**Kick-off: rechargeable handheld mini fan**

Commuters and office workers want a small fan that they can hold on the way to work and then leave running on the desk beside a phone. We plan to sell 200,000 a year. Please design a rechargeable handheld mini fan that does both.

**Size and mass**
- It stands no more than 190 mm high. The head is at most 100 mm across and 55 mm from front to back.
- On the desk its footprint stays within 75 × 75 mm.
- Everything together weighs 150 g at most.

**Use**
- On top speed it gives a clear breeze on the face at half a metre.
- A charge lasts at least 1.5 hours on top speed and 3 hours on the lowest.
- One control, worked by the thumb of the holding hand, gives three speeds and off. It takes 1 to 3 N.
- It charges within 5 hours from a 5 V, 1 A USB supply, and can run while plugged in.
- It stays upright on a desk that slopes 10 degrees, and one hand can take it up.
- On the desk it also props a phone lying on its long side: up to 250 g, 80 mm wide and 12 mm thick.

**Safety and abuse**
- It is for adults and is not a toy. No opening that leads to moving parts is wider than 7 mm.
- The control takes a thumb's full push of 50 N.
- The middle of the face takes a push of 30 N toward the back.
- The grip takes a pull of 30 N away from the head.
- It survives being dropped on its head. Take 500 times gravity for what is inside.

**Environment**
- Dry use, indoors and out, in air of up to 40 °C.

Processes and suppliers are open.

The designer's answer:

### What the limits leave to work with

Three limits pull against each other: 150 g, 1.5 hours on top speed and a head 55 mm deep. I allow the motor 1.5 W, so the cell must hold at least 1.5 × 1.5 = 2.25 Wh.

The loads are a thumb's 50 N, 30 N on the face, 30 N on the grip, and the drop. A 20 g cell at 500 times gravity pushes toward the head with 0.020 × 9.81 × 500 = 98 N, so I use 100 N.

### One cell sets the handle

A protected 14500 lithium-ion cell, 14.5 × 52 mm, holds 800 mAh × 3.7 V = 2.96 Wh. That gives 2.0 hours at 1.5 W, or about 1.8 hours after losses. A 10440 of some 350 mAh would last under an hour. An 18650 would run longer, but it weighs about 47 g against 20 g and takes the product from 135 g to about 162 g.

The cell lies along an oval handle. The neck is 41 × 32 mm and carries the button and the board.

### Fitting motor and blades into 55 mm

The motor is a brushed 130 size, 25 mm long, and drives the impeller directly. With a flat hub, the blades would have to sit ahead of the motor's cover, and the head would grow to about 60 mm. So the hub is a cup that reaches back over the cover. From the flower's tip to the motor disc the head is 24.5 + 24.8 = 49.3 mm deep.

The impeller is 68 mm across, in polypropylene, with five blades 1.4 mm thick. Outside it come the grille's snap tabs, 3.2 mm from the blade tips, and then a hollow ring that ends at 90 mm.

The impeller's bore is 1.95 mm for a 2.0 mm shaft, whose knurl bites in and carries the torque.

### Guards that also carry the motor

A separate rear guard would put one more joint between motor and handle. I mould the cage in one with the rear shell: 35 bent ribs at 10 degree steps, 3 mm deep, running to a disc that holds the motor. The gaps are about 5.5 mm at most. The lowest 60 degrees are closed, as a trough that takes the motor's leads down to the neck.

Left untied, the ribs would run free for about 45 mm from ring to disc, and a child's finger could spread two of them. So a hoop, 2.4 mm wide, ties them together at the inside of their bend and leaves about 24 mm free at most. It runs from one side of the trough round to the other. Both mould halves can still draw it, and the head's screws pass outside it.

In front, a grille has 36 spokes, 2.8 mm deep, with gaps of 5.0 mm at the rim. Under 30 N each spoke carries 0.83 N over 24.6 mm. Even with no clamping at the rim that is about 17 MPa at the hub, against some 40 MPa at which ABS yields.

### Closing the handle

The shell splits into a front and a rear half, so that everything can be laid in from the front. Screws alone would leave two heads and the seam under the palm. A seamless sleeve therefore slides over the stem, covers both and binds the halves. Eight small ribs on the stem, 0.05 mm oversize, take up its play, and a barb at the back latches it. The barb overlaps the sleeve by 0.75 mm over 5 mm, so a 30 N pull gives 30 / 3.8 = 8 MPa.

### Where 50 N and 100 N go

The button cap rides on the plunger of a tactile switch, through four seats of 2.2 mm² in all: 50 / 2.2 = 23 MPa. The cap's tube stays 1.25 mm clear of the pressed switch's body, so the switch itself ends the stroke, even when the cap is pushed at its edge.

Two ribs stand under the board below the switch and pass the push into the rear wall. The same ribs run from the cell's end stop up to the throat between neck and head. As struts they have about 27 mm² together, so the drop's 100 N gives some 4 MPa of plain compression. The cell pushes ahead of their centre, so bending adds to that.

### Standing up

The handle alone would tip at about 8 degrees: its flat foot reaches only 12 mm back, and the centre of mass is 80 mm up. A wide foot fixed to the handle would have to be carried everywhere. So the fan stands in a loose base, 65 × 73 mm, with a socket 19 mm deep and 0.2 mm of play a side. The oval stops it turning.

The base reaches further forward than back, which leaves 24 mm of flat floor for a phone behind a low lip. A phone may lean on the button, but with at most 2.5 × 14 / 68 = 0.5 N, well short of the 1.6 N that clicks it.

### Making 200,000 a year

- **Shells, base, grille, sleeve, motor cover and button:** injection-moulded ABS. Shell walls are 1.8 mm. Both shells are drawn along the fan's axis, so their bosses and ribs stand that way with draft. The sleeve comes off a long core and needs one slide, for its latch window.
- **Impeller:** moulded in polypropylene. The blades don't overlap along the axis, so two mould halves suffice.
- **Flower:** moulded in acrylic for gloss, and cored from the back.
- **Foam pad and washer:** die-cut.
- **Board:** etched FR4 with parts on one side.

Bought are the motor, cell with plug, header, switch, the board's other parts (not drawn), label, wire and twelve 2 × 8 mm screws for plastics.

### Order of assembly

1. Lay the foam washer and the motor with its leads on the rear shell's disc. Screw the cover over them.
2. Press on the impeller, with an anvil through the disc's 3 mm hole behind the shaft.
3. Screw in the board, solder the motor's leads, and push on the button.
4. Stick in the foam pad, lay in the cell and plug it in. Run the fan.
5. Fit the front shell and drive eight screws from behind.
6. Slide on the sleeve, snap in the grille, glue on the flower and stick on the label.

### Check against the brief

| Target | Verdict |
|---|---|
| Height 190, head 100 × 55 mm | Met: 169, 90 × 49.3 mm |
| Footprint 75 × 75 mm | Met: 65 × 73 mm |
| 150 g | Met: about 135 g |
| Breeze at half a metre | To be tested |
| 1.5 h on high, 3 h on low | To be tested: about 1.8 h, and 4 h if low draws 0.2 A |
| Three speeds and off | To be tested with the firmware |
| Control, 1 to 3 N | 1.6 N by the switch's rating; about 2.1 N at the cap's edge, to be tested |
| Charge in 5 h, run while plugged in | To be tested: 800 / 280 mA = 2.9 h plus the taper |
| Openings 7 mm | Met: about 5.5 mm |
| 10 degree slope | To be tested: the back edge is 23 mm behind a centre of mass 73 mm up, so about 17 degrees |
| One hand takes it up | To be tested: it lifts straight out, but can wedge if it went in askew |
| Phone on its long side | To be tested: at 12 mm thick the fan stops the phone at about 12 degrees (17 mm in 78), and its weight leans back beyond 8.5 (6 mm in 40). With a base 6 mm shorter in front it would stop at about 8 and stand up by itself. At 8 mm thick it leans by about 15 degrees. The front of a 12 mm foot rises 12 × sin 12° = 2.5 mm behind a lip of 3.3 mm; whether the lip holds it is to be tested. At 75 mm wide it passes under the head and leans on the button at about 15 degrees, so the front rises 12 × sin 15° = 3.1 mm; if it slips over, the lip must grow |
| 50 N on the control | To be tested: the switch is bought for 50 N, with no reserve; if it fails, a stronger one must replace it |
| 30 N on the face | To be tested: spokes hold, but the split shell sees 30 × 43.5 mm = 1.3 N m at the top of the neck and 30 × 65.5 mm = 2.0 N m at its foot; the stress there has yet to be worked out |
| 30 N on the grip | To be tested: 8 MPa at the barb |
| Drop on the head | To be tested: 4 MPa in the cell's struts, plus bending still to be worked out, as is the motor's 0.017 × 9.81 × 500 = 83 N on its cover and the cage |
| 40 °C air | To be tested, see below |

Weak spots that stay open or that I must watch:

- With 40 °C air, an empty cell on charge and the fan on high, a diode that fed the motor from USB might reach its 125 °C limit, by estimate. It would also heat the ABS rib beside it to 90 °C or more, close to where ABS softens. So a MOSFET that still blocks current back to the USB socket is to feed the motor, and the firmware is to trim the motor's higher voltage; neither is in the model yet. The pilot lot measures the MOSFET and the rib. It also measures the cell, which may usually be charged only up to 45 °C; if it gets hotter, the charging current must drop.
- A child's finger could still spread two cage ribs and reach the blades. The fan must be sold as no toy. The hoop about halves the ribs' free length, but a push with a child-sized test finger has to prove that this is enough; otherwise a second hoop must tie them.
- A phone set upright hardly leans, because the floor in front is short.
- The handle can wedge if pushed into the socket askew. Righting it should free it; if one hand can't, the socket needs more play.
- The shell thins to 1.1 mm behind the USB socket and about 0.8 mm at the seam's lip.
- The pilots of the neck's screws need slender core pins, 1.6 × 12 mm.

design.py (build123d, millimetres) builds the pieces and their assembly, and ends with product, the parts list, where each made piece names the folder of its shop programs. Its other words: bodies: what moves as one, the first standing still; joins: how the copies of a body hold; joints: a tree, each at 0 in the pose drawn; stops: copies that meet at the end of a range; cables: drawn only; order: each copy with the way it comes from, and how far; show: about six seconds of the product at work; comes_out: pulls right out; carries: the load of its use; yearly: how many are made in a year; spec: the ratings, loads, sizes and flows of such a product. Part 1 of 2:

FILE: design.py
"""Handheld rechargeable mini fan with a desk base."""
from functools import cache
from math import cos, degrees, radians, sin, tan

from build123d import *


# The pieces of the fan are drawn in its own frame: the origin is on the motor's axis in the plane
# of the handle's seam, X points right, Y up, and Z the way the air blows.
AXIS_H = 124
WALL, THIN = 1.8, 1.4  # shells; cover, sleeve and button
DRAFT, LEAST_DRAFT = 1, 0.6
PLAY, LATCH_PLAY = 0.15, 0.1  # a side between mouldings; behind the sleeve's barb
GATE_ROOM = 0.6  # over the stub that a gate leaves

# Head
HEAD_R, BORE_R = 45, 38.4
RING_FRONT, HEAD_SEAM, RING_BACK = 18, 10.5, 5
RING_ROUND, BORE_ROUND = 3.4, 1.3
RING_IN_R, CHANNEL_R, CHANNEL_TOP, RING_PLAY = 43.4, 39.9, 16.2, 0.3
LEDGE_Z, LEDGE_T, HOOK_Z = 12, 1.2, 3  # seat and catches of the grille
HEAD_SCREW_R, HEAD_SCREW_ANGLES = 41.6, (25, 155, 215, 325)
RIBS, RIB_W, RIB_DEPTH, RIB_DRAFT = 36, 2.6, 3, 0.75
CAGE_R, CAGE_CORNER, CAGE_ROUND, CAGE_TAPER = 44.2, (43.7, -18.5), 6, 1.25
HOOP_R, HOOP_W, HOOP_Z = 39.2, 2.4, (-17.2, -15.3)  # ties the ribs; the head's screws pass outside it
CAGE_APEX, DISC_BACK, DISC_T, ANVIL_D = -26.5, -24.8, 1.4, 3
DISC_R, DISC_RIM = 18.5, -16.4
TROUGH_ANGLE, TROUGH_INSETS, WIRE_SLOT = 60, (0.9, 2.2), 4.2
THROAT_W, BRIDGE_W, THROAT_DEPTH = 27, 26.4, 10  # from neck to head, in front and behind

# Grille and flower
SPOKES, SPOKE_W, SPOKE_BACK, SPOKE_FRONT, SPOKE_ROUND = 36, (1.0, 1.4), 14, 16.8, 0.4
GRILLE_R, GRILLE_IN_R, GRILLE_FRONT = 38.2, 36.6, 17
HUB_R, HUB_FRONT, WEB_R = 10, 17.8, 12
TABS, TAB_START, TAB_ANGLE, TAB_W, TAB_T, TAB_LEAN, BARB, BARB_L = 4, 45, 8, 5.2, 1, 0.1, 0.9, 2.2
BARB_SLOPE, TAB_PRELOAD = 30, 0.2  # of a barb's holding face; how far the seated tab stays bent
PEG_D, PEG_H = 3, 2.2
PETALS, PETAL_R, PETAL_AT, PETAL_Z, EYE_R, EYE_Z = 5, 4.6, 7.3, 1.2, 3.9, 2.8
CREASE_ANGLES, CREASE_RISE, CREASE_DEPTH = (150, 180, 210), 52, 0.35

# Drive
MOTOR_D, MOTOR_FLATS, MOTOR_L, MOTOR_Z, CAN_ROUND = 20, 15, 25, 4, 0.8  # 130 size
SHAFT_D, SHAFT_L, NOSE_D, NOSE_L, TAIL_D, TAIL_L = 2, 9.5, 6, 1.6, 10, 2  # 130 size
KNURL_D, KNURL_L, KNURL_TEETH = 2.15, 5, 12  # straight knurl on the shaft
MOTOR_PLAY, WASHER_D, WASHER_BORE, WASHER_T = 0.3, 22, 13, 3.5  # room for a can 15.4 over its flats; foam washer
TAG_X, TAG_Y, TAG_Z = 2.5, -9.5, -23  # motor terminals
COVER_SCREW_X, STRIP_R = 15.3, 34
COVER_ROUND, COVER_CORNER = THIN / 2, 1.2  # inside the cover's bends; beside its flats
BLADES, BLADE_R, BLADE_T, BLADE_Z, BLADE_RISE = 5, 34, 1.4, 2.5, 5.5
BLADE_CHORDS, BLADE_CAMBER, BLADE_ROUND, BLADE_POSE = ((11, 14), (36, 32)), 0.8, 7, 70  # (radius, chord)
CUP_R, CUP_FRONT, CUP_BACK, CUP_T = 14.5, 9, -4, 1.2
BOSS_R, INTERFERENCE = 2.3, 0.05  # the impeller on its shaft

# Handle
HANDLE_W, HANDLE_D, FACE_R, SIDE_R, CORNER_R = 41, 32, 80, 45, 12
NECK_TOP, NECK_R, SHOULDER = -43.5, 8.5, -65.5
STEM_END, STEP = -119.5, THIN + PLAY
SLEEVE_L, SLEEVE_ROUND = 56.5, 3
CATCH_DROP, CATCH_W, CATCH_L, CATCH_H = 9, 5, 3.5, 0.9
KEY_W, KEY_L, KEY_H = 2, 5, 1.2  # in the sleeve
CRUSH_X, CRUSH_Y, CRUSH_W, CRUSH_L, CRUSH = 13, (-70, -113), 0.6, 5, 0.05  # ribs on the stem
LIP_H, LIP_T = 1.2, 0.85
NECK_SCREW_X, NECK_SCREW_Y, NECK_BOSS_Z, NECK_BOSS_D = 9.2, -46.4, -3.3, 6.6
STEM_SCREW_X, STEM_SCREW_Y, STEM_BOSS_Z = 11.3, -84, 5.2
LABEL_W, LABEL_L, LABEL_T, LABEL_CORNER, LABEL_DROP, LABEL_ANGLE = 14, 29, 0.15, 1.5, 18, 35
BUTTON_Y, BUTTON_D, BUTTON_FRONT, VANES, VANE_DEPTH = -56, 10, 17.3, 5, 0.35
BUTTON_PLAY = 0.5
FLANGE_Z, FLANGE_D, TUBE_D, TUBE_BORE, GRIP_RIBS, GRIP_L = 12.2, 12.8, 5.5, 3.7, 4, 2  # of the button
GRIP_BITE, SEAT_W, SEAT_ANGLE = 0.03, 0.8, 28  # of the ribs in its tube
TUBE_CLEAR = 1.25  # over the body of the pressed switch

# Electrics
BOARD_X, BOARD_Y, BOARD_T, BOARD_TOP = (-18.3, 19), (-7.2, 10.3), 1, -1.3  # from the button's axis
BOARD_HOLES, BOARD_HOLE_D = ((-15, -4.2), (5.7, 5.7)), 2.2
BOARD_PLAY, RECESS_L, BEARER_X = 0.4, 12.5, 3.2
BOARD_PILOT_FLOORS = -11.2, -12.4  # the left post stands where the neck's back curves in, so its pilot ends sooner
MOTOR_PADS = (1.85, 8.8), (-1.85, 8.8)  # plus, minus
CELL_PINS = [(-7.6 - 1.25 * n, -4.4) for n in range(3)]  # plus, minus, thermistor, on a Molex PicoBlade header
HEADER, HEADER_OFFSET, PLUG, MATED_H = (5.5, 3.2, 4.2), -0.45, (4.3, 2.2, 4), 5.7
CELL_TAGS, CELL_TAG_Z = (3.7, 0, -3.7), 2.5
USB_Y, USB_W, USB_H = -2, 8.8, 3.8  # opening for a USB 2.0 Micro-B receptacle
LAMP_ANGLES, LAMP_W = (5, 43), 2.1  # charging and running, round the right shoulder of the neck
SWITCH_W, SWITCH_BODY, SWITCH_H, PLUNGER_D, SWITCH_TRAVEL = 6, 3.5, 9.5, 3.5, 0.25
CELL_D, CELL_L, CELL_Y, CELL_Z = 14.5, 52, STEM_END + WALL + 0.6, -1.8  # protected 14500
CRADLE_Y, CRADLE_T, CELL_PLAY = (-72, -110), 1.3, 0.7  # the bay takes 15 x 53.3
PAD_W, PAD_L, PAD_T, PAD_R, PAD_Y = 10, 28, 5, 1, -91

# Screws
SCREW_D, SCREW_L, PILOT_D, CLEAR_D, BOSS_D, SPOT_D = 2, 8, 1.6, 2.3, 4.4, 4.2
GRIP, TIP_ROOM = 2.4, 0.6  # under the heads that close the shells; beyond each tip

# Base
BASE_W, BASE_FRONT, BASE_BACK, BASE_T, BASE_CORNERS = 65, -49, 24, 5, (20.5, 27)
SOCKET_TOP, SOCKET_RIM, SOCKET_FLARE, SOCKET_BLEND, SOCKET_PLAY = 21, 1.3, 11, 2.5, 0.2
SOCKET_FLOOR, CORE_TOP, DIMPLE_D = AXIS_H + SHOULDER - SLEEVE_L, 10, 5
STOP_W, STOP_T, HUMP_X, HUMP_H, DIP_H = 20, 2.6, 5.5, 3.3, 1.5

LOW = (Align.CENTER, Align.CENTER, Align.MIN)
HEAD_SCREWS = [(HEAD_SCREW_R * cos(radians(a)), HEAD_SCREW_R * sin(radians(a))) for a in HEAD_SCREW_ANGLES]
STEM_SCREWS = [(side * STEM_SCREW_X, STEM_SCREW_Y) for side in (-1, 1)]
NECK_SCREWS = [(side * NECK_SCREW_X, NECK_SCREW_Y) for side in (-1, 1)]
COVER_SCREWS = [(side * COVER_SCREW_X, 0) for side in (-1, 1)]
BOARD_SCREWS = [(x, BUTTON_Y + y) for x, y in BOARD_HOLES]
HEAD_SCREW_Z, NECK_SCREW_Z, STEM_SCREW_Z = HEAD_SEAM - GRIP, NECK_BOSS_Z - GRIP, STEM_BOSS_Z - GRIP
CATCH_Y, DISC_FLOOR = SHOULDER - CATCH_DROP, DISC_BACK + DISC_T
NECK_CORNER = HANDLE_W / 2 - NECK_R, NECK_TOP - NECK_R  # centre of its right shoulder


def lean(height, angle=LEAST_DRAFT):
    """How far a drafted wall leans over its height."""
    return abs(height) * tan(radians(angle))


def turned(points, rounds=None, angle=None):
    """A ring about Z, or a sector of it on X, from (radius, z) corners; rounds gives the radius at a corner's number."""
    with BuildPart() as ring:
        with BuildSketch(Plane.XZ.rotated((0, 0, -angle / 2)) if angle else Plane.XZ) as profile:
            with BuildLine():
                Polyline(*points, close=True)
            make_face()
            for corner, radius in (rounds or {}).items():
                fillet(profile.vertices().sort_by_distance(points[corner])[0], radius)
        revolve(axis=Axis.Z, revolution_arc=angle or 360)
    return ring.part


def drafted(outline, root, tip, angle=LEAST_DRAFT):
    """A sketch extruded along Z, narrowing from root to tip."""
    with BuildPart() as solid:
        with BuildSketch(Plane.XY.offset(root)):
            add(outline)
        extrude(amount=tip - root, dir=(0, 0, 1))
        if angle:
            draft(solid.faces().sort_by(Axis.Z)[1:-1], Plane((0, 0, root), z_dir=(0, 0, tip - root)), angle)
    return solid.part


def post(d, root, tip):
    """A drafted boss or core pin along Z, d across at its tip."""
    return turned([(0, root), (d / 2 + lean(tip - root), root), (d / 2, tip), (0, tip)])


def pilot(mouth, floor):
    """The drafted hole in which a screw cuts its thread."""
    return post(PILOT_D - 2 * lean(floor - mouth), mouth, floor)


def fin(width, thickness, root, tip):
    """A drafted rib along Z, of these sizes at its root."""
    with BuildSketch() as outline:
        Rectangle(width, thickness)
    return drafted(outline.sketch, root, tip)


def ring_block(r0, r1, width, root, tip):
    """A drafted block that lies along X between two radii."""
    return Pos((r0 + r1) / 2) * fin(r1 - r0, width, root, tip)


def oval(grow=0):
    """The section of the handle: four flat arcs with round corners."""
    with BuildSketch() as outline:
        Rectangle(2 * HANDLE_W, 2 * HANDLE_D)
        for s in (1, -1):
            with Locations((0, s * (FACE_R - HANDLE_D / 2))):
                Circle(FACE_R + grow, mode=Mode.INTERSECT)
            with Locations(Pos(s * (SIDE_R - HANDLE_W / 2), 0) * Rot(0, 0, 90)):
                Circle(SIDE_R + grow, mode=Mode.INTERSECT)
        fillet(outline.vertices(), CORNER_R + grow)
    return outline.sketch


def oval_bar(grow, top, length, taper=0):
    """A length of the handle that hangs from Y = top; its end has draft toward both halves."""
    with BuildPart() as bar:
        add(drafted(oval(grow), top, top - length - 1, taper), rotation=(-90, 0, 0))
        for side in (1, -1):
            split(bisect_by=Plane((0, top - length, 0), z_dir=(0, 1, -side * lean(1))))
    return bar.part


def stem(inset):
    """The part of the handle that stands in the sleeve, inset from its outside."""
    top = SHOULDER + 3
    return oval_bar(lean(3) - STEP - inset, top, top - STEM_END - inset, LEAST_DRAFT)


@cache
def handle(inset=0):
    """Round-shouldered neck and the stepped stem under it, inset from their outside."""
    with BuildPart() as solid:
        add(oval_bar(-inset, NECK_TOP - inset, NECK_TOP - SHOULDER - 2 * inset))
        fillet(solid.faces().sort_by(Axis.Y)[-1].edges(), NECK_R - inset)
        add(stem(inset))
    return solid.part


def half_handle(keep):
    """One half of the handle, with crush ribs on the corners of its stem that take up the sleeve's play."""
    with BuildPart() as half:
        with Locations(*[(side * CRUSH_X, y) for side in (-1, 1) for y in CRUSH_Y]):
            Box(CRUSH_W, CRUSH_L, HANDLE_D)
        add(stem(-PLAY - CRUSH), mode=Mode.INTERSECT)
        add(handle())
        split(bisect_by=Plane.XY, keep=keep)
    return half.part


def throat(width, radius, start, end):
    """The bridge between neck and head, or the pocket in it: what lies outside the radius."""
    with BuildSketch() as outline:
        with Locations((0, NECK_TOP)):
            Rectangle(width, 8)
        Circle(radius, mode=Mode.SUBTRACT)
    return drafted(outline.sketch, start, end)


def neck_ties(root, tip):
    """Webs from the neck's screw bosses into the corners of the throat."""
    return [Pos(x + side * 0.8, y + 2.5) * fin(5.6, 5, root, tip) for side, (x, y) in zip((-1, 1), NECK_SCREWS)]


def ring_gap():
    """Where the rear ring makes way for the tongue of the front shell."""
    return Pos(0, NECK_TOP + 2) * fin(THROAT_W + 2 * PLAY + 2 * lean(3), 12, HEAD_SEAM + 3, 0)


def wire_slot():
    """Takes the motor's wires from the cage down into the neck."""
    return Pos(0, NECK_TOP + 1) * fin(WIRE_SLOT, 5, 1, -6.5)


def keyway():
    """The notch in the back of the stem's end that takes the sleeve's key."""
    return Pos(0, STEM_END) * fin(KEY_W + 1, 2 * KEY_L, -HANDLE_D / 2, STEP + WALL + 1.5 - HANDLE_D / 2)


def seam_lip(play=0):
    """The inner part of the wall of the stem and of the neck's left side, standing up from the seam, or with play its groove."""
    outside, inside = (handle(i).intersect(Plane.XY).faces() for i in (WALL - LIP_T - play, WALL + play))
    with BuildPart() as lip:
        with BuildSketch():
            add(outside)
            add(inside, mode=Mode.SUBTRACT)
            with Locations((play - THROAT_W / 2 - 1, SHOULDER - 1 + play)):
                Rectangle(HANDLE_W, HANDLE_W, align=Align.MIN, mode=Mode.SUBTRACT)
        extrude(amount=LIP_H + play, dir=(0, 0, 1))
    return lip.part


def usb_port():
    """The opening on the seam in the right side of the neck."""
    with BuildPart() as opening, Locations((HANDLE_W / 2, BUTTON_Y + USB_Y)):
        Box(2 * WALL + 2, USB_W, USB_H)
    return opening.part


def lamp_windows():
    """A notch in the rear half, square in front of each side-view lamp."""
    return [Pos(NECK_CORNER) * Rot(0, 0, a) * ring_block(NECK_R - WALL - 1, NECK_R + 1, LAMP_W, 0, -LAMP_W) for a in LAMP_ANGLES]


def cell_room(play=0):
    """The bed of the cell in the cradle ribs."""
    with BuildPart() as room, Locations((0, CELL_Y + CELL_L / 2, CELL_Z)):
        Cylinder(CELL_D / 2 + play, CELL_L, rotation=(90, 0, 0))
    return room.part


def bowl(inset):
    """Half the section of the cage, inset from its outside; more so at the back, which gives the mould's shut-off 3 degrees."""
    r, z = CAGE_CORNER
    top = RING_BACK + 0.5
    with BuildSketch() as profile:
        Polygon((0, CAGE_APEX + inset), (r - CAGE_TAPER * inset, z + inset), (CAGE_R - inset, top), (0, top), align=None)
        fillet(profile.vertices().sort_by_distance(CAGE_CORNER)[0], CAGE_ROUND - inset)
    return profile.sketch


def cage_band(outer, inner):
    """The strip of that section between two insets, from the motor disc to the ring."""
    with BuildSketch() as band:
        add(bowl(outer))
        add(bowl(inner), mode=Mode.SUBTRACT)
        Rectangle(2 * DISC_R - THIN, AXIS_H, mode=Mode.SUBTRACT)
    return band.sketch


def cage_rib():
    """One bent rib, tapered toward the back and rounded along its outer edges."""
    with BuildPart() as rib:
        with BuildSketch(Plane.XZ):
            add(cage_band(0, RIB_DEPTH))
        extrude(amount=RIB_W, both=True)
        for side in (1, -1):
            split(bisect_by=Plane((0, side * RIB_W / 2, RING_BACK), z_dir=(0, -side, lean(1, RIB_DRAFT))))
        outside = Plane.XZ * bowl(0).face().outer_wire()
        fillet([e for e in rib.edges() if e.length > 5 and abs(e.center().Y) > 0.5
                and outside.distance_to(Vector((e @ 0.5).X, 0, (e @ 0.5).Z)) < 0.01], 0.65)
    return rib.part


def cage_hoop():
    """The hoop that ties the ribs at the inside of their bend, with draft toward both halves of the mould."""
    (back, front), inner = HOOP_Z, HOOP_R - HOOP_W
    return turned([(inner + 0.1, back), (HOOP_R - 0.1, back), (HOOP_R, front), (inner + 0.1, front), (inner, front - 1)])


def trough_room():
    """Clears the ribs from the inside of the trough, where their taper would lock the core; its sides have draft."""
    half = radians(TROUGH_ANGLE / 2)
    with BuildPart() as room:
        with BuildSketch(Plane.XZ.rotated((0, 0, -90 - TROUGH_ANGLE / 2))):
            add(bowl(sum(TROUGH_INSETS) / 2))
        revolve(axis=Axis.Z, revolution_arc=TROUGH_ANGLE)
        for side in (1, -1):
            split(bisect_by=Plane((0, 0, HEAD_SEAM), z_dir=(side * cos(half), -sin(half), lean(1))))
    return room.part


def make_front_shell():
    inner_end = LEDGE_Z - LEDGE_T
    with BuildPart() as fittings:
        with Locations(*STEM_SCREWS):
            add(post(BOSS_D, HANDLE_D / 2, STEM_BOSS_Z))
        with Locations(*[(0, y) for y in CRADLE_Y]):
            add(fin(CELL_D, THIN, HANDLE_D / 2, 2.5))
        add(cell_room(), mode=Mode.SUBTRACT)
        with Locations(*NECK_SCREWS):
            add(post(BOSS_D, HANDLE_D / 2, NECK_BOSS_Z))
        add(neck_ties(HEAD_SEAM, 0))
        add(handle(WALL / 2) + throat(THROAT_W - WALL, RING_IN_R + WALL / 2, HEAD_SEAM - WALL / 2, NECK_BOSS_Z), mode=Mode.INTERSECT)
    with BuildPart() as shell:
        # Front half of the handle, with a tongue that closes the ring over the neck
        add(half_handle(Keep.TOP))
        add(throat(THROAT_W, RING_IN_R, HEAD_SEAM, 0))
        add(handle(WALL), mode=Mode.SUBTRACT)
        add(throat(THROAT_W - 2 * WALL, RING_IN_R + WALL, 0, HEAD_SEAM - WALL), mode=Mode.SUBTRACT)
        add(seam_lip(PLAY), mode=Mode.SUBTRACT)
        add(fittings.part)
        # Ring, cored from behind, with a ledge for the grille
        add(turned([(HEAD_R, HEAD_SEAM), (HEAD_R - 0.2, RING_FRONT), (BORE_R + 0.1, RING_FRONT), (BORE_R, LEDGE_Z),
                    (GRILLE_IN_R + 0.4, LEDGE_Z), (GRILLE_IN_R + 0.4, inner_end), (CHANNEL_R, inner_end),
                    (CHANNEL_R + 0.1, CHANNEL_TOP), (RING_IN_R - 0.1, CHANNEL_TOP), (RING_IN_R, HEAD_SEAM)],
                   {1: RING_ROUND, 2: BORE_ROUND, 7: 1, 8: 1.6}))
        with Locations(*[Rot(0, 0, a) for a in HEAD_SCREW_ANGLES]):  # screw bosses
            add(ring_block(CHANNEL_R - 0.4, RING_IN_R + 0.3, BOSS_D, CHANNEL_TOP + 0.2, HEAD_SEAM))
        # A notch in the ledge and a catch wall for each tab of the grille
        with PolarLocations(0, TABS, TAB_START):
            add(turned([(BORE_R, LEDGE_Z), (BORE_R + TAB_LEAN, HOOK_Z), (CHANNEL_R - 0.2, HOOK_Z), (CHANNEL_R - 0.1, LEDGE_Z)], angle=TAB_ANGLE + 4))
            add(turned([(GRILLE_IN_R, LEDGE_Z), (GRILLE_IN_R, HOOK_Z), (BORE_R + TAB_LEAN, HOOK_Z), (BORE_R, LEDGE_Z)], angle=TAB_ANGLE + 0.6), mode=Mode.SUBTRACT)
        # Button hole with a rounded mouth
        with Locations((0, BUTTON_Y)):
            add(post(BUTTON_D + 2 * BUTTON_PLAY, RING_FRONT, FLANGE_Z), mode=Mode.SUBTRACT)
        fillet([e for e in shell.edges(Select.LAST) if e.bounding_box().min.Z > HANDLE_D / 2 - 1], 0.7)
        # Pilot holes and charging port
        depth = SCREW_L - GRIP + TIP_ROOM
        for places, mouth, floor in ((HEAD_SCREWS, HEAD_SEAM, HEAD_SEAM + depth), (NECK_SCREWS, NECK_BOSS_Z, HEAD_SEAM - WALL),
                                     (STEM_SCREWS, STEM_BOSS_Z, STEM_BOSS_Z + depth)):
            with Locations(*places):
                add(pilot(mouth, floor), mode=Mode.SUBTRACT)
        add(usb_port(), mode=Mode.SUBTRACT)
    return shell.part

def make_rear_shell():
    back, board, seat = -HANDLE_D / 2, BOARD_TOP - BOARD_T, MOTOR_Z - MOTOR_L - 0.4
    with BuildPart() as fittings:
        with Locations(*[(0, y) for y in CRADLE_Y]):
            add(fin(CELL_D + 4, CRADLE_T, back, CELL_Z - 1))
        add(cell_room(CELL_PLAY), mode=Mode.SUBTRACT)
        # The cell's end stop is strutted to the throat by two bearers, which also take the thumb's push on the switch
        stop = CELL_Y + CELL_L + CELL_PLAY + CRADLE_T / 2
        with Locations((0, stop)):
            add(fin(CELL_D, CRADLE_T, back, board))
        with Locations((0, (stop + NECK_TOP + 1) / 2)), GridLocations(2 * BEARER_X, 0, 2, 1):
            add(fin(CRADLE_T, NECK_TOP + 1 - stop, back, board))
        with Locations((HANDLE_W / 2, BUTTON_Y + USB_Y)):  # ledge under the USB socket
            add(fin(12, CRADLE_T, back, board))
        with Locations(*BOARD_SCREWS):
            add(post(BOSS_D - 0.2, back, board))
        with Locations(*NECK_SCREWS):
            add(post(NECK_BOSS_D, back, board))
        add(neck_ties(back, board))
        with Locations(*STEM_SCREWS):
            add(post(SPOT_D + 2.2, back, STEM_BOSS_Z))
        add(handle(WALL / 2) + throat(BRIDGE_W - WALL, RING_IN_R - 0.7, 0, WALL / 2 - THROAT_DEPTH), mode=Mode.INTERSECT)
    with BuildPart() as shell:
        # Ring with a lip that enters the front ring, and a sunk pad for each screw
        lip, lip_r = HEAD_SEAM + LIP_H, RING_IN_R - RING_PLAY
        add(turned([(HEAD_R, HEAD_SEAM), (HEAD_R - 0.2, RING_BACK), (CAGE_R - RIB_DEPTH + 0.3, RING_BACK), (lip_r - 1.1, lip),
                    (lip_r - 0.1, lip), (lip_r, HEAD_SEAM)], {1: 0.5}))
        with Locations(*[(x, y, HEAD_SCREW_Z) for x, y in HEAD_SCREWS]):
            Cylinder(SPOT_D / 2, GRIP, align=LOW)
        with Locations(*[Rot(0, 0, a) for a in HEAD_SCREW_ANGLES]):
            add(ring_block(CHANNEL_R, HEAD_R, BOSS_D + 0.4, lip, HEAD_SEAM), mode=Mode.SUBTRACT)
        # Cage; its lowest part is closed, as a trough for the wires that also ties the ring's ends to the neck
        pitch, trough_r = 360 / RIBS, CAGE_R - TROUGH_INSETS[1]
        add(turned([(0, RING_BACK), (trough_r, RING_BACK), (trough_r + 0.1, lip), (0, lip)], angle=TROUGH_ANGLE), rotation=(0, 0, -90), mode=Mode.SUBTRACT)
        with PolarLocations(0, RIBS - 1, pitch - 90, 360 - pitch):
            add(cage_rib())
        add(cage_hoop())
        add(trough_room(), mode=Mode.SUBTRACT)
        with BuildSketch(Plane.XZ.rotated((0, 0, -90 - TROUGH_ANGLE / 2))):
            add(cage_band(*TROUGH_INSETS))
        revolve(axis=Axis.Z, revolution_arc=TROUGH_ANGLE)
        add(ring_gap(), mode=Mode.SUBTRACT)
        # Motor disc with a rim, two bosses and a collar for the motor's tail; through its hole
        # an anvil backs the shaft while the impeller is pressed on
        add(turned([(ANVIL_D / 2, DISC_BACK), (DISC_R - 0.1, DISC_BACK), (DISC_R, (DISC_BACK + DISC_RIM) / 2), (DISC_R - 0.1, DISC_RIM),
                    (DISC_R - THIN, DISC_RIM), (DISC_R - THIN - 0.1, DISC_FLOOR),
                    (TAIL_D / 2 + THIN, DISC_FLOOR), (TAIL_D / 2 + THIN, seat), (TAIL_D / 2 + PLAY, seat),
                    (TAIL_D / 2 + PLAY, DISC_FLOOR), (ANVIL_D / 2, DISC_FLOOR)], {1: 1}))
        with Locations(*COVER_SCREWS):
            add(post(BOSS_D, DISC_FLOOR, DISC_RIM))
        with Locations((0, -DISC_R)):
            add(fin(WIRE_SLOT, 4, DISC_RIM + 1, DISC_RIM - 4.5), mode=Mode.SUBTRACT)
        # Rear half of the handle, bridged to the cage
        add(half_handle(Keep.BOTTOM))
        add(throat(BRIDGE_W, CAGE_R - 2, 0, -THROAT_DEPTH))
        add(handle(WALL), mode=Mode.SUBTRACT)
        add(throat(BRIDGE_W - 2 * WALL, RING_IN_R + 0.2, 0, WALL - THROAT_DEPTH), mode=Mode.SUBTRACT)
        add([seam_lip(), fittings.part])
        # A recess for the board's edge brings the USB socket within reach of a plug
        with Locations((BOARD_X[1] + BOARD_PLAY - WALL / 2, BUTTON_Y + BOARD_Y[0] - BOARD_PLAY + RECESS_L / 2)):
            add(fin(WALL, RECESS_L, 0, board), mode=Mode.SUBTRACT)
        # Keyway and barb for the sleeve
        add(keyway(), mode=Mode.SUBTRACT)
        with BuildSketch(Plane.YZ):
            face = back + STEP + lean(CATCH_DROP)
            Polygon((CATCH_Y, face + 0.5), (CATCH_Y - CATCH_L, face + 0.5), (CATCH_Y - CATCH_L, face + 0.2),
                    (CATCH_Y - 0.8, face - CATCH_H), (CATCH_Y, face - CATCH_H), align=None)
        extrude(amount=CATCH_W / 2, both=True)
        # Screw holes, sockets that locate the neck's front bosses, wire slot, charging port and lamp windows
        for places, mouth, z in ((HEAD_SCREWS, RING_BACK - 0.1, HEAD_SCREW_Z), (NECK_SCREWS, back, NECK_SCREW_Z), (STEM_SCREWS, back, STEM_SCREW_Z)):
            with Locations(*places):
                add(post(SPOT_D, mouth, z), mode=Mode.SUBTRACT)
                with Locations((0, 0, z)):
                    Cylinder(CLEAR_D / 2, GRIP, align=LOW, mode=Mode.SUBTRACT)
        with Locations(*[(x, y, NECK_BOSS_Z) for x, y in NECK_SCREWS]):
            Cylinder(BOSS_D / 2 + 0.1, board - NECK_BOSS_Z, align=LOW, mode=Mode.SUBTRACT)
        with Locations(*COVER_SCREWS):
            add(pilot(DISC_RIM, DISC_RIM + THIN - SCREW_L - TIP_ROOM), mode=Mode.SUBTRACT)
        for place, floor in zip(BOARD_SCREWS, BOARD_PILOT_FLOORS):
            with Locations(place):
                add(pilot(board, floor), mode=Mode.SUBTRACT)
        add([wire_slot(), usb_port(), *lamp_windows()], mode=Mode.SUBTRACT)
    return shell.part


BARB_Z = HOOK_Z - lean(GRILLE_R + BARB - BORE_R - TAB_LEAN - TAB_PRELOAD, BARB_SLOPE)


def make_grille():
    with BuildPart() as spoke:
        with BuildSketch(Plane.XY.offset(SPOKE_FRONT)):
            (w0, w1), r0, r1 = SPOKE_W, HUB_R - 0.7, GRILLE_IN_R + 0.7
            Polygon((r0, -w0 / 2), (r1, -w1 / 2), (r1, w1 / 2), (r0, w0 / 2), align=None)
        extrude(amount=SPOKE_BACK - SPOKE_FRONT, taper=LEAST_DRAFT)
        fillet(spoke.faces().sort_by(Axis.Z)[-1].edges().sort_by(SortBy.LENGTH)[-2:], SPOKE_ROUND)
    with BuildPart() as grille:
        add(turned([(GRILLE_R, LEDGE_Z), (GRILLE_R - 0.08, GRILLE_FRONT), (GRILLE_IN_R + 0.05, GRILLE_FRONT),
                    (GRILLE_IN_R, SPOKE_FRONT - SPOKE_ROUND), (GRILLE_IN_R + 0.1, LEDGE_Z)], {1: 0.4}))
        # Hollow hub with a peg for the flower; a web joins the spokes where they crowd
        top, web = HUB_FRONT + PEG_H, GRILLE_FRONT - 1
        add(turned([(0, top), (PEG_D / 2, top), (PEG_D / 2, HUB_FRONT), (HUB_R - 0.1, HUB_FRONT), (HUB_R, web), (WEB_R, web - 1),
                    (WEB_R, SPOKE_BACK), (HUB_R - THIN, SPOKE_BACK), (HUB_R - THIN - 0.1, HUB_FRONT - THIN), (0, HUB_FRONT - THIN)], {3: 0.7}))
        with PolarLocations(0, SPOKES):
            add(spoke.part)
        # Snap tabs; the sloping barbs keep them bent, and so draw the ring onto its ledge
        r, tip = GRILLE_R + TAB_LEAN, BARB_Z - BARB_L
        tab = turned([(GRILLE_R, LEDGE_Z), (GRILLE_R - TAB_T, LEDGE_Z), (r - TAB_T + 0.05, tip), (r, tip), (GRILLE_R + BARB, BARB_Z - 0.4),
                      (GRILLE_R + BARB, BARB_Z), (r, BARB_Z + lean(BARB - TAB_LEAN, BARB_SLOPE))], angle=TAB_ANGLE + 1)
        with PolarLocations(0, TABS, TAB_START):
            add(tab & ring_block(GRILLE_IN_R, CHANNEL_R, TAB_W, LEDGE_Z, tip))
    return grille.part


def make_flower():
    with BuildPart() as petal:
        Sphere(PETAL_R)
        # Three creases run up from the eye, each the shape of a sharp-edged wheel
        r = 3.6
        wheel = turned([(0, -1.6), (r - 2, -1.6), (r, 0), (r - 2, 1.6), (0, 1.6)])
        with Locations(*[Rot(0, 0, a) * Rot(0, -CREASE_RISE, 0) * Pos(PETAL_R + r - CREASE_DEPTH) for a in CREASE_ANGLES]):
            add(wheel, rotation=(90, 0, 0), mode=Mode.SUBTRACT)
    with BuildPart() as flower:
        with Locations((0, 0, PETAL_Z)), PolarLocations(PETAL_AT, PETALS, 90):
            add(petal.part)
        with Locations((0, 0, EYE_Z)):
            Sphere(EYE_R)
        Cylinder(PETAL_AT - 1.6, EYE_Z + 0.2, align=LOW)
        split(bisect_by=Plane.XY)
        # Peg hole, with room for the grille's gate, and cored petals
        Cylinder(PEG_D / 2 + PLAY, PEG_H + GATE_ROOM, align=LOW, mode=Mode.SUBTRACT)
        with Locations((0, 0, -0.2)), PolarLocations(PETAL_AT, PETALS, 90):
            Sphere(PETAL_R - 2, mode=Mode.SUBTRACT)
    return flower.part


def blade(drop, thickness):
    """One twisted blade along X, hollow toward the front; drop is measured back from its front face."""
    with BuildPart() as solid:
        for x, chord in BLADE_CHORDS:
            with BuildSketch(Plane.YZ.offset(x)):
                with BuildLine():
                    top, under = [ThreePointArc((-chord / 2, z - BLADE_RISE), (0, z - BLADE_CAMBER), (chord / 2, z + BLADE_RISE))
                                  for z in (BLADE_Z - drop, BLADE_Z - drop - thickness)]
                    Line(top @ 0, under @ 0)
                    Line(top @ 1, under @ 1)
                make_face()
        loft(ruled=True)
        with BuildSketch(Plane.XY.offset(CUP_FRONT)) as outline:
            Polygon((11.5, -5.2), (36, -15.6), (36, 15.6), (11.5, 5.2), align=None)
            Circle(BLADE_R, mode=Mode.INTERSECT)
            fillet(outline.vertices().filter_by(lambda v: abs(v.Y) > 10), BLADE_ROUND)
        extrude(amount=-50, mode=Mode.INTERSECT)
    return solid.part


def make_impeller():
    nose, heel, tip = MOTOR_Z + SHAFT_L + CUP_T, MOTOR_Z + NOSE_L + 1, MOTOR_Z + SHAFT_L
    slope, bore = lean(CUP_FRONT - CUP_BACK, 1.5), (SHAFT_D - INTERFERENCE) / 2
    r = CUP_R - slope
    with BuildPart() as root:  # behind a blade the cup has its draft the other way
        add(turned([(0, CUP_BACK), (CUP_R + 0.05, CUP_BACK), (CUP_R + slope, CUP_FRONT), (0, CUP_FRONT)], angle=90))
        add(blade(BLADE_T / 2, 15), mode=Mode.INTERSECT)
    with BuildPart() as impeller:
        add(turned([(0, CUP_BACK), (CUP_R, CUP_BACK), (r, CUP_FRONT), (BOSS_R + 0.1, CUP_FRONT), (BOSS_R, nose), (0, nose)], {2: 2, 3: 0.6, 4: 0.8}))
        with PolarLocations(0, BLADES):
            add([blade(0, BLADE_T), root.part])
        # The cup is hollow round a boss that is pressed home on the knurled 2 mm shaft of a 130 motor
        add(turned([(0, CUP_BACK), (CUP_R - CUP_T, CUP_BACK), (r - CUP_T, CUP_FRONT - CUP_T), (BOSS_R, CUP_FRONT - CUP_T), (BOSS_R, heel),
                    (bore + 0.3, heel), (bore, heel + 0.4), (bore, tip), (0, tip)], {2: 0.8}), mode=Mode.SUBTRACT)
    return impeller.part


def can_outline(grow=0):
    """The section of the motor: round, with two flats."""
    with BuildSketch() as outline:
        Circle(MOTOR_D / 2 + grow)
        Rectangle(2 * MOTOR_D, MOTOR_FLATS + 2 * grow, mode=Mode.INTERSECT)
    return outline.sketch


def cover_cup(grow=0):
    """The motor's room in its cover, rounded all over and grown into the wall."""
    with BuildSketch() as outline:
        add(can_outline(MOTOR_PLAY + lean(MOTOR_Z - DISC_RIM) + grow))
        fillet(outline.vertices(), COVER_CORNER + grow)
    with BuildPart() as cup:
        add(drafted(outline.sketch, DISC_RIM, MOTOR_Z + grow))
        fillet(cup.faces().sort_by(Axis.Z)[-1].edges(), COVER_ROUND + grow)
    return cup.part


def make_motor_cover():
    face = DISC_RIM + THIN
    with BuildPart() as cover:
        with BuildSketch(Plane.XY.offset(DISC_RIM)):
            Circle(DISC_R)
            Polygon((-4, -DISC_R + 2), (-7, -STRIP_R), (7, -STRIP_R), (4, -DISC_R + 2), align=None)  # strip over the wires
        extrude(amount=THIN)
        with BuildSketch(Plane.YZ):  # rib along the strip
            Polygon((0, face), (0, face + 3), (-DISC_R, face + 3), (1 - STRIP_R, face + 0.8), (1 - STRIP_R, face), align=None)
        extrude(amount=0.6, both=True)
        add(cover_cup(THIN))
        # Round the foot of cup and rib, and the cup's mouth with one wall more
        fillet(cover.faces().filter_by(Plane.XY).sort_by(Axis.Z)[1].inner_wires()[0].edges(), COVER_ROUND)
        add(cover_cup(), mode=Mode.SUBTRACT)
        fillet(cover.faces().sort_by(Axis.Z)[0].inner_wires()[0].edges(), COVER_ROUND + THIN)
        with Locations(*[(x, y, DISC_RIM) for x, y in COVER_SCREWS]):
            Cylinder(CLEAR_D / 2, THIN, align=LOW, mode=Mode.SUBTRACT)
        Cylinder(NOSE_D / 2 + PLAY, 2 * (MOTOR_Z + THIN), mode=Mode.SUBTRACT)
    return cover.part


def make_button():
    r, under, foot = BUTTON_D / 2, BUTTON_FRONT - THIN, BOARD_TOP + SWITCH_BODY + SWITCH_TRAVEL + TUBE_CLEAR
    tube, bore, seat = TUBE_D / 2, TUBE_BORE / 2, BOARD_TOP + SWITCH_H
    with BuildPart() as button:
        # Hollow cap with a flange that keeps it in the case. Its tube stays clear of the switch's body,
        # so that the switch itself ends the stroke, even under a cocked cap
        add(turned([(0, BUTTON_FRONT), (r - 0.07, BUTTON_FRONT), (r, FLANGE_Z + 1), (FLANGE_D / 2, FLANGE_Z + 1), (FLANGE_D / 2, FLANGE_Z),
                    (r - 1, FLANGE_Z), (r - 1.05, under), (tube + lean(under - foot), under), (tube, foot), (bore, foot),
                    (bore - lean(under - foot), under), (0, under)], {1: 0.6}))
        # Ribs grip the 3.5 mm plunger of a 6 x 6 tactile switch; a broad seat over each drives it
        crest = PLUNGER_D / 2 - GRIP_BITE
        with PolarLocations(0, GRIP_RIBS):
            add(turned([(bore + 0.1, seat), (crest, seat), (crest, seat - GRIP_L / 3), (bore + 0.1, seat - GRIP_L)], angle=10))
            add(turned([(bore + 0.1, under), (crest - SEAT_W - 0.1, under), (crest - SEAT_W, seat), (bore + 0.1, seat)], angle=SEAT_ANGLE))
        # Pinwheel
        with BuildSketch() as vane:
            with BuildLine():
                ThreePointArc((1, 0), (2.3, 0.1), (3.5, 1.2))
                ThreePointArc((3.5, 1.2), (3.7, 0), (3.4, -1.4))
                ThreePointArc((3.4, -1.4), (2.1, -1.1), (1, 0))
            make_face()
            fillet(vane.vertices(), 0.25)
        with BuildSketch(Plane.XY.offset(BUTTON_FRONT)):
            with PolarLocations(0, VANES):
                add(vane.sketch)
        extrude(amount=-VANE_DEPTH, mode=Mode.SUBTRACT)
    return button.part


def sleeve_solid(inset):
    """The body of the sleeve, inset from its outside; the rim is at Z = 0."""
    with BuildPart() as solid:
        add(drafted(oval(-inset), 0, inset - SLEEVE_L))
        fillet(solid.faces().sort_by(Axis.Z)[0].edges(), SLEEVE_ROUND - inset)
    return solid.part


def catch_window():
    """The window in the back of the sleeve that takes the barb."""
    with BuildPart() as window, Locations((0, HANDLE_D / 2, LATCH_PLAY - CATCH_DROP)):
        Box(CATCH_W + 0.6, 4, CATCH_L + 2 * LATCH_PLAY, align=(Align.CENTER, Align.CENTER, Align.MAX))
    return window.part


def make_sleeve():
    with BuildPart() as sleeve:
        add(sleeve_solid(0))
        fillet(sleeve.faces().sort_by(Axis.Z)[-1].edges(), 0.4)
        add([sleeve_solid(THIN), catch_window()], mode=Mode.SUBTRACT)
        # A key lets it go home only with the window on the barb's side
        with Locations((0, HANDLE_D / 2 - lean(SLEEVE_L) - THIN - KEY_H / 2 + 0.2)):
            add(fin(KEY_W, KEY_H + 0.4, THIN - SLEEVE_L - 0.1, THIN - SLEEVE_L + KEY_L))
    return sleeve.part


def base_plate(inset, height):
    """The plate of the base, with wider corners at the back."""
    with BuildSketch() as outline:
        with Locations((0, (BASE_FRONT + BASE_BACK) / 2)):
            Rectangle(BASE_W - 2 * inset, BASE_BACK - BASE_FRONT - 2 * inset)
        for end, radius in zip((0, -1), BASE_CORNERS):
            fillet(outline.vertices().group_by(Axis.Y)[end], radius - inset)
    return drafted(outline.sketch, 0, height, DRAFT)


SOCKET_MOUTH = SOCKET_PLAY - lean(AXIS_H + SHOULDER - SOCKET_TOP)
SOCKET_FOOT = SOCKET_MOUTH + SOCKET_RIM + lean(SOCKET_TOP - BASE_T, SOCKET_FLARE)


def base_hollow(grow=0):
    """The cored underside round the cup of the socket."""
    with BuildPart() as hollow:
        add(base_plate(WALL - grow, BASE_T - WALL + grow))
        add(drafted(oval(SOCKET_FOOT + lean(WALL, SOCKET_FLARE) - 1.2 + grow), BASE_T - WALL, CORE_TOP + grow, SOCKET_FLARE))
        add(drafted(oval(SOCKET_MOUTH + 1.1 - grow), CORE_TOP + 0.5, SOCKET_FLOOR - 1.6 + grow, DRAFT), mode=Mode.SUBTRACT)
    return hollow.part

def make_base():
    with BuildPart() as stop:  # the two-humped lip that keeps a phone, lying on its long side, from sliding
        with BuildSketch(Plane.XZ.offset(1 - BASE_FRONT)):
            with BuildLine():
                foot, hump = BASE_T - 1.5, BASE_T + HUMP_H
                crest = Spline((-STOP_W / 2, foot), (-HUMP_X, hump), (0, BASE_T + DIP_H), (HUMP_X, hump), (STOP_W / 2, foot),
                               tangents=((0.25, 1), (1, 0), (1, 0), (1, 0), (0.25, -1)))
                Line(crest @ 0, crest @ 1)
            make_face()
        extrude(amount=STOP_T + 2, dir=(0, 1, 0))
        split(bisect_by=Plane((0, BASE_FRONT, 0), z_dir=(0, 1, -lean(1, DRAFT))))
        split(bisect_by=Plane((0, BASE_FRONT + STOP_T, BASE_T), z_dir=(0, -1, -lean(1, 15))))
        fillet(stop.edges().sort_by(SortBy.LENGTH)[-2:], 0.6)
    with BuildPart() as base:
        add(base_plate(0, BASE_T))
        fillet(base.faces().sort_by(Axis.Z)[-1].edges(), 1.2)
        add(drafted(oval(SOCKET_FOOT), BASE_T, SOCKET_TOP, SOCKET_FLARE))
        fillet(base.faces().filter_by(Plane.XY).sort_by(Axis.Z)[1].inner_wires()[0].edges(), SOCKET_BLEND)
        add(drafted(oval(SOCKET_MOUTH), SOCKET_TOP, SOCKET_FLOOR), mode=Mode.SUBTRACT)
        fillet(base.faces().sort_by(Axis.Z)[-1].edges(), 0.5)
        add(stop.part)
        add(base_hollow(), mode=Mode.SUBTRACT)
        # A dimple in the socket's floor takes the stub of the sleeve's gate
        with Locations((0, 0, SOCKET_FLOOR - GATE_ROOM)):
            Cone(DIMPLE_D / 2, DIMPLE_D / 2 + 3 * GATE_ROOM, GATE_ROOM, align=LOW, mode=Mode.SUBTRACT)
    return base.part


LABEL_R = CORNER_R - lean(LABEL_DROP - LABEL_L / 2)


def make_label():
    with BuildPart() as label:
        add(turned([(LABEL_R, -LABEL_L / 2), (LABEL_R + LABEL_T, -LABEL_L / 2), (LABEL_R + LABEL_T, LABEL_L / 2), (LABEL_R, LABEL_L / 2)],
                   angle=degrees(LABEL_W / LABEL_R)))
        fillet(label.edges().sort_by(SortBy.LENGTH)[:4], LABEL_CORNER)
    return label.part


def make_foam_pad():
    with BuildPart() as pad:
        with BuildSketch():
            RectangleRounded(PAD_W, PAD_L, PAD_R)
        extrude(amount=PAD_T)
    return pad.part


def make_foam_washer():  # keeps the motor against the end of its cover
    with BuildPart() as washer:
        with BuildSketch():
            Circle(WASHER_D / 2)
            Circle(WASHER_BORE / 2, mode=Mode.SUBTRACT)
        extrude(amount=WASHER_T)
    return washer.part


def make_board():
    (x0, x1), (y0, y1), usb_end = BOARD_X, BOARD_Y, USB_Y + USB_W / 2
    with BuildPart() as board:
        with BuildSketch() as outline:
            Polygon((x0, y0), (x1, y0), (x1, usb_end), (-x0, usb_end + 1), (-x0, y1), (x0, y1), align=None)
            fillet(outline.vertices().group_by(Axis.Y)[-1], NECK_R - WALL - BOARD_PLAY)
            with Locations(*[(x, y - BUTTON_Y) for x, y in NECK_SCREWS]):
                Circle(BOSS_D / 2 + BOARD_PLAY, mode=Mode.SUBTRACT)
            with Locations(*BOARD_HOLES):
                Circle(BOARD_HOLE_D / 2, mode=Mode.SUBTRACT)
        extrude(amount=BOARD_T)
    return board.part


def make_motor():
    with BuildPart() as motor:
        with BuildSketch():
            add(can_outline())
        extrude(amount=-MOTOR_L)
        fillet(motor.faces().sort_by(Axis.Z)[-1].edges(), CAN_ROUND)
        Cylinder(NOSE_D / 2, NOSE_L, align=LOW)
        with Locations((0, 0, -MOTOR_L - TAIL_L)):
            Cylinder(TAIL_D / 2, TAIL_L, align=LOW)
        with Locations((-TAG_X, TAG_Y + 1.5, TAG_Z), (TAG_X, TAG_Y + 1.5, TAG_Z)):
            Box(1.5, 3, 0.4)
        with Locations((0, 0, -MOTOR_L - TAIL_L)):
            Cylinder(SHAFT_D / 2 + 0.03, TAIL_L + MOTOR_L + NOSE_L, align=LOW, mode=Mode.SUBTRACT)
    return motor.part


def make_motor_shaft():
    with BuildPart() as shaft:
        with Locations((0, 0, -MOTOR_L - TAIL_L)):  # its end lies bare in the tail bearing
            Cylinder(SHAFT_D / 2, TAIL_L + MOTOR_L + SHAFT_L, align=LOW)
        # The crests of the knurl cut their own grooves in the impeller
        with BuildSketch(Plane.XY.offset(SHAFT_L - 0.5)), PolarLocations(0, KNURL_TEETH):
            Polygon((KNURL_D / 2, 0), (KNURL_D / 2 - 0.2, 0.2), (KNURL_D / 2 - 0.2, -0.2), align=None)
        extrude(amount=-KNURL_L)
    return shaft.part


def make_switch():
    with BuildPart() as switch:
        Box(SWITCH_W, SWITCH_W, SWITCH_BODY, align=LOW)
        with GridLocations(7, 4.5, 2, 2):
            Box(2, 0.7, 0.3, align=LOW)
        with Locations((0, 0, 1)):
            Cylinder(PLUNGER_D / 2 + 0.05, SWITCH_BODY, align=LOW, mode=Mode.SUBTRACT)
    return switch.part


def make_switch_plunger():
    with BuildPart() as plunger:
        with Locations((0, 0, 1 + SWITCH_TRAVEL)):
            Cylinder(PLUNGER_D / 2, SWITCH_H - 1 - SWITCH_TRAVEL, align=LOW)
    return plunger.part


def make_cell():
    with BuildPart() as cell:
        Cylinder(CELL_D / 2, CELL_L, align=LOW)
        chamfer(cell.edges().filter_by(GeomType.CIRCLE), 0.4)
        with Locations(*[(x, -CELL_TAG_Z, CELL_L) for x in CELL_TAGS]):
            Box(2, 1, 0.6, align=LOW)
    return cell.part


def make_cell_header():
    with BuildPart() as header:
        Box(*HEADER, align=LOW)
        with Locations((0, 0, MATED_H - PLUG[2])):
            Box(PLUG[0], PLUG[1] - 0.04, PLUG[2], align=LOW, mode=Mode.SUBTRACT)  # friction lock
    return header.part


def make_cell_plug():
    with BuildPart() as plug, Locations((0, 0, MATED_H - PLUG[2])):
        Box(*PLUG, align=LOW)
    return plug.part


def make_screw():
    with BuildPart() as screw:
        r = SCREW_D / 2
        add(turned([(0, -SCREW_L), (0.2, -SCREW_L), (r, 1.6 - SCREW_L), (r, 0), (1.9, 0), (1.9, 0.95), (1.3, 1.65), (0, 1.65)]))
        with Locations((0, 0, 1.65)), PolarLocations(0, 2, 0, 180):  # cross recess
            Box(2, 0.5, 1.6, mode=Mode.SUBTRACT)
    return screw.part


FAN = Location((0, 0, AXIS_H), (90, 0, 0))


def at(x, y, z):
    """A point of the fan's frame in the product's."""
    return [x, -z, AXIS_H + y]


if __name__ == "__main__":
    screw, flip = make_screw(), Rot(180, 0, 0)
    sleeve_at = Pos(0, 0, AXIS_H + SHOULDER)
    corner = oval().edges().sort_by_distance((-HANDLE_W, HANDLE_D, 0))[0].arc_center
    label_at = Pos(corner) * Rot(0, 0, 180 - LABEL_ANGLE) * Pos(-lean(LABEL_L / 2), 0, -LABEL_DROP) * Rot(0, LEAST_DRAFT, 0)
    pad_at = Pos(0, PAD_Y, -HANDLE_D / 2 + STEP + WALL + lean(SHOULDER - PAD_Y)) * Rot(-LEAST_DRAFT, 0, 0)
    header_at = Pos(0, BUTTON_Y + HEADER_OFFSET, BOARD_TOP) * Pos(CELL_PINS[1])
    assembly = Compound(children=[
        Location() * make_base(),  # Base-1
        FAN * make_rear_shell(),  # Rear shell-1
        FAN * make_front_shell(),  # Front shell-1
        FAN * make_grille(),  # Grille-1
        FAN * Pos(0, 0, HUB_FRONT) * make_flower(),  # Flower-1
        FAN * Rot(0, 0, BLADE_POSE) * make_impeller(),  # Impeller-1
        FAN * make_motor_cover(),  # Motor cover-1
        FAN * Pos(0, 0, MOTOR_Z) * make_motor(),  # Motor-1
        FAN * Pos(0, 0, MOTOR_Z) * make_motor_shaft(),  # Motor shaft-1
        FAN * Pos(0, BUTTON_Y) * make_button(),  # Button-1
        FAN * Pos(0, BUTTON_Y, BOARD_TOP - BOARD_T) * make_board(),  # Board-1
        FAN * Pos(0, BUTTON_Y, BOARD_TOP) * make_switch(),  # Switch-1
        FAN * Pos(0, BUTTON_Y, BOARD_TOP) * make_switch_plunger(),  # Switch plunger-1
        FAN * Pos(0, CELL_Y, CELL_Z) * Rot(-90, 0, 0) * make_cell(),  # Cell-1
        FAN * header_at * make_cell_header(),  # Cell header-1
        FAN * header_at * make_cell_plug(),  # Cell plug-1
        FAN * pad_at * make_foam_pad(),  # Foam pad-1
        FAN * Pos(0, 0, DISC_FLOOR) * make_foam_washer(),  # Foam washer-1
        sleeve_at * make_sleeve(),  # Sleeve-1
        sleeve_at * label_at * make_label(),  # Label-1
        *[FAN * Pos(x, y, DISC_RIM + THIN) * screw for x, y in COVER_SCREWS],  # Screw
        *[FAN * Pos(x, y, BOARD_TOP) * screw for x, y in BOARD_SCREWS],  # Screw
        *[FAN * Pos(x, y, HEAD_SCREW_Z) * flip * screw for x, y in HEAD_SCREWS],  # Screw
        *[FAN * Pos(x, y, STEM_SCREW_Z) * flip * screw for x, y in STEM_SCREWS],  # Screw
        *[FAN * Pos(x, y, NECK_SCREW_Z) * flip * screw for x, y in NECK_SCREWS],  # Screw
    ])

TEAL, YELLOW = "#14c4a4 plastic", "#e3cb2c plastic"
MOTOR = "DC motor 130 size, brushed, 3.7 V 1.5 W (3 to 5 V), with knurled shaft"
SWITCH = "tactile switch 6 x 6 x 9.5, surface mount, 1.6 N"  # bought with a push strength of 50 N
FRONT, REAR, UP, DOWN = [0, -1, 0], [0, 1, 0], [0, 0, 1], [0, 0, -1]
WIRE_Z = BOARD_TOP - BOARD_T - 2.5

product = {
    "name": "Handheld rechargeable mini fan with desk base",
    "yearly": 200000,
    "pieces": {
        "Base": {"folder": "base", "material": "ABS", "finish": TEAL},
        "Rear shell": {"folder": "rear_shell", "material": "ABS", "finish": TEAL},
        "Front shell": {"folder": "front_shell", "material": "ABS", "finish": TEAL},
        "Grille": {"folder": "grille", "material": "ABS", "finish": YELLOW},
        "Flower": {"folder": "flower", "material": "acrylic", "finish": "#b5d3a0 plastic"},
        "Impeller": {"folder": "impeller", "material": "PP", "finish": "#c4e6dc plastic"},  # translucent
        "Motor cover": {"folder": "motor_cover", "material": "ABS", "finish": TEAL},
        "Button": {"folder": "button", "material": "ABS", "finish": YELLOW},
        "Sleeve": {"folder": "sleeve", "material": "ABS", "finish": YELLOW},
        "Label": {"bought": "self-adhesive rating label 29 x 14", "material": "PET", "finish": "white plastic", "grams": 0.1},
        "Foam pad": {"folder": "foam_pad", "material": "foam", "finish": "black foam"},  # closed-cell EVA
        "Foam washer": {"folder": "foam_washer", "material": "foam", "finish": "black foam"},  # closed-cell EVA
        "Board": {"folder": "board", "material": "FR4", "finish": "green plastic"},
        "Motor": {"bought": MOTOR, "material": "steel", "finish": "zinc steel", "grams": 16},
        "Motor shaft": {"bought": MOTOR, "material": "steel", "finish": "steel", "grams": 1},
        "Switch": {"bought": SWITCH, "material": "PA6", "finish": "black plastic", "grams": 0.3},
        "Switch plunger": {"bought": SWITCH, "material": "PA6", "finish": "black plastic", "grams": 0.1},
        "Cell": {"bought": "lithium-ion cell 14500, 14.5 x 52, 3.7 V 800 mAh, with protection circuit, 10k B3435 NTC thermistor "
                           "and three 30 mm leads on a PicoBlade plug",
                 "material": "steel", "finish": "blue plastic", "grams": 20},
        "Cell header": {"bought": "connector header Molex PicoBlade 53047-0310, 3 pins, 1 A",
                        "material": "PA6", "finish": "white plastic", "grams": 0.1},  # housing only
        "Cell plug": {"bought": "connector plug Molex PicoBlade 51021-0300, crimped on the cell's leads",
                      "material": "PA6", "finish": "white plastic", "grams": 0.1},  # housing only
        "Screw": {"bought": "TAPPING 2x8"},
    },
    "bodies": {
        "base": ["Base-1"],
        "fan": ["Rear shell-1", "Front shell-1", "Grille-1", "Flower-1", "Motor cover-1", "Motor-1", "Board-1", "Switch-1",
                "Cell-1", "Cell header-1", "Cell plug-1", "Foam pad-1", "Foam washer-1", "Sleeve-1", "Label-1", *[f"Screw-{n}" for n in range(1, 13)]],
        "rotor": ["Impeller-1", "Motor shaft-1"],
        "button": ["Button-1", "Switch plunger-1"],
    },
    "joins": [
        ["Impeller-1", "Motor shaft-1", "press"],
        ["Button-1", "Switch plunger-1", "press"],
        ["Grille-1", "Front shell-1", "snap"],
        ["Sleeve-1", "Rear shell-1", "snap"],
        ["Flower-1", "Grille-1", "glue"],
        ["Label-1", "Sleeve-1", "glue"],  # by its self-adhesive back
        ["Foam pad-1", "Rear shell-1", "glue"],  # by its self-adhesive back
        ["Switch-1", "Board-1", "solder"],
        ["Cell header-1", "Board-1", "solder"],
        ["Cell plug-1", "Cell header-1", "press"],
    ],
    "joints": [
        {"name": "lift", "type": "slide", "on": "base", "moves": "fan", "at": [0, 0, SOCKET_FLOOR], "axis": UP, "range": [0, 30], "comes_out": True},
        {"name": "spin", "type": "hinge", "on": "fan", "moves": "rotor", "at": at(0, 0, MOTOR_Z), "axis": REAR},
        # The cap rides on the switch's plunger, and the switch's dome returns both
        {"name": "press", "type": "slide", "on": "fan", "moves": "button", "at": at(0, BUTTON_Y, BOARD_TOP), "axis": REAR, "range": [0, SWITCH_TRAVEL]},
    ],
    "stops": [
        {"joint": "lift", "at": 0, "between": ["Sleeve-1", "Base-1"]},
        {"joint": "press", "at": SWITCH_TRAVEL, "between": ["Switch plunger-1", "Switch-1"]},
    ],
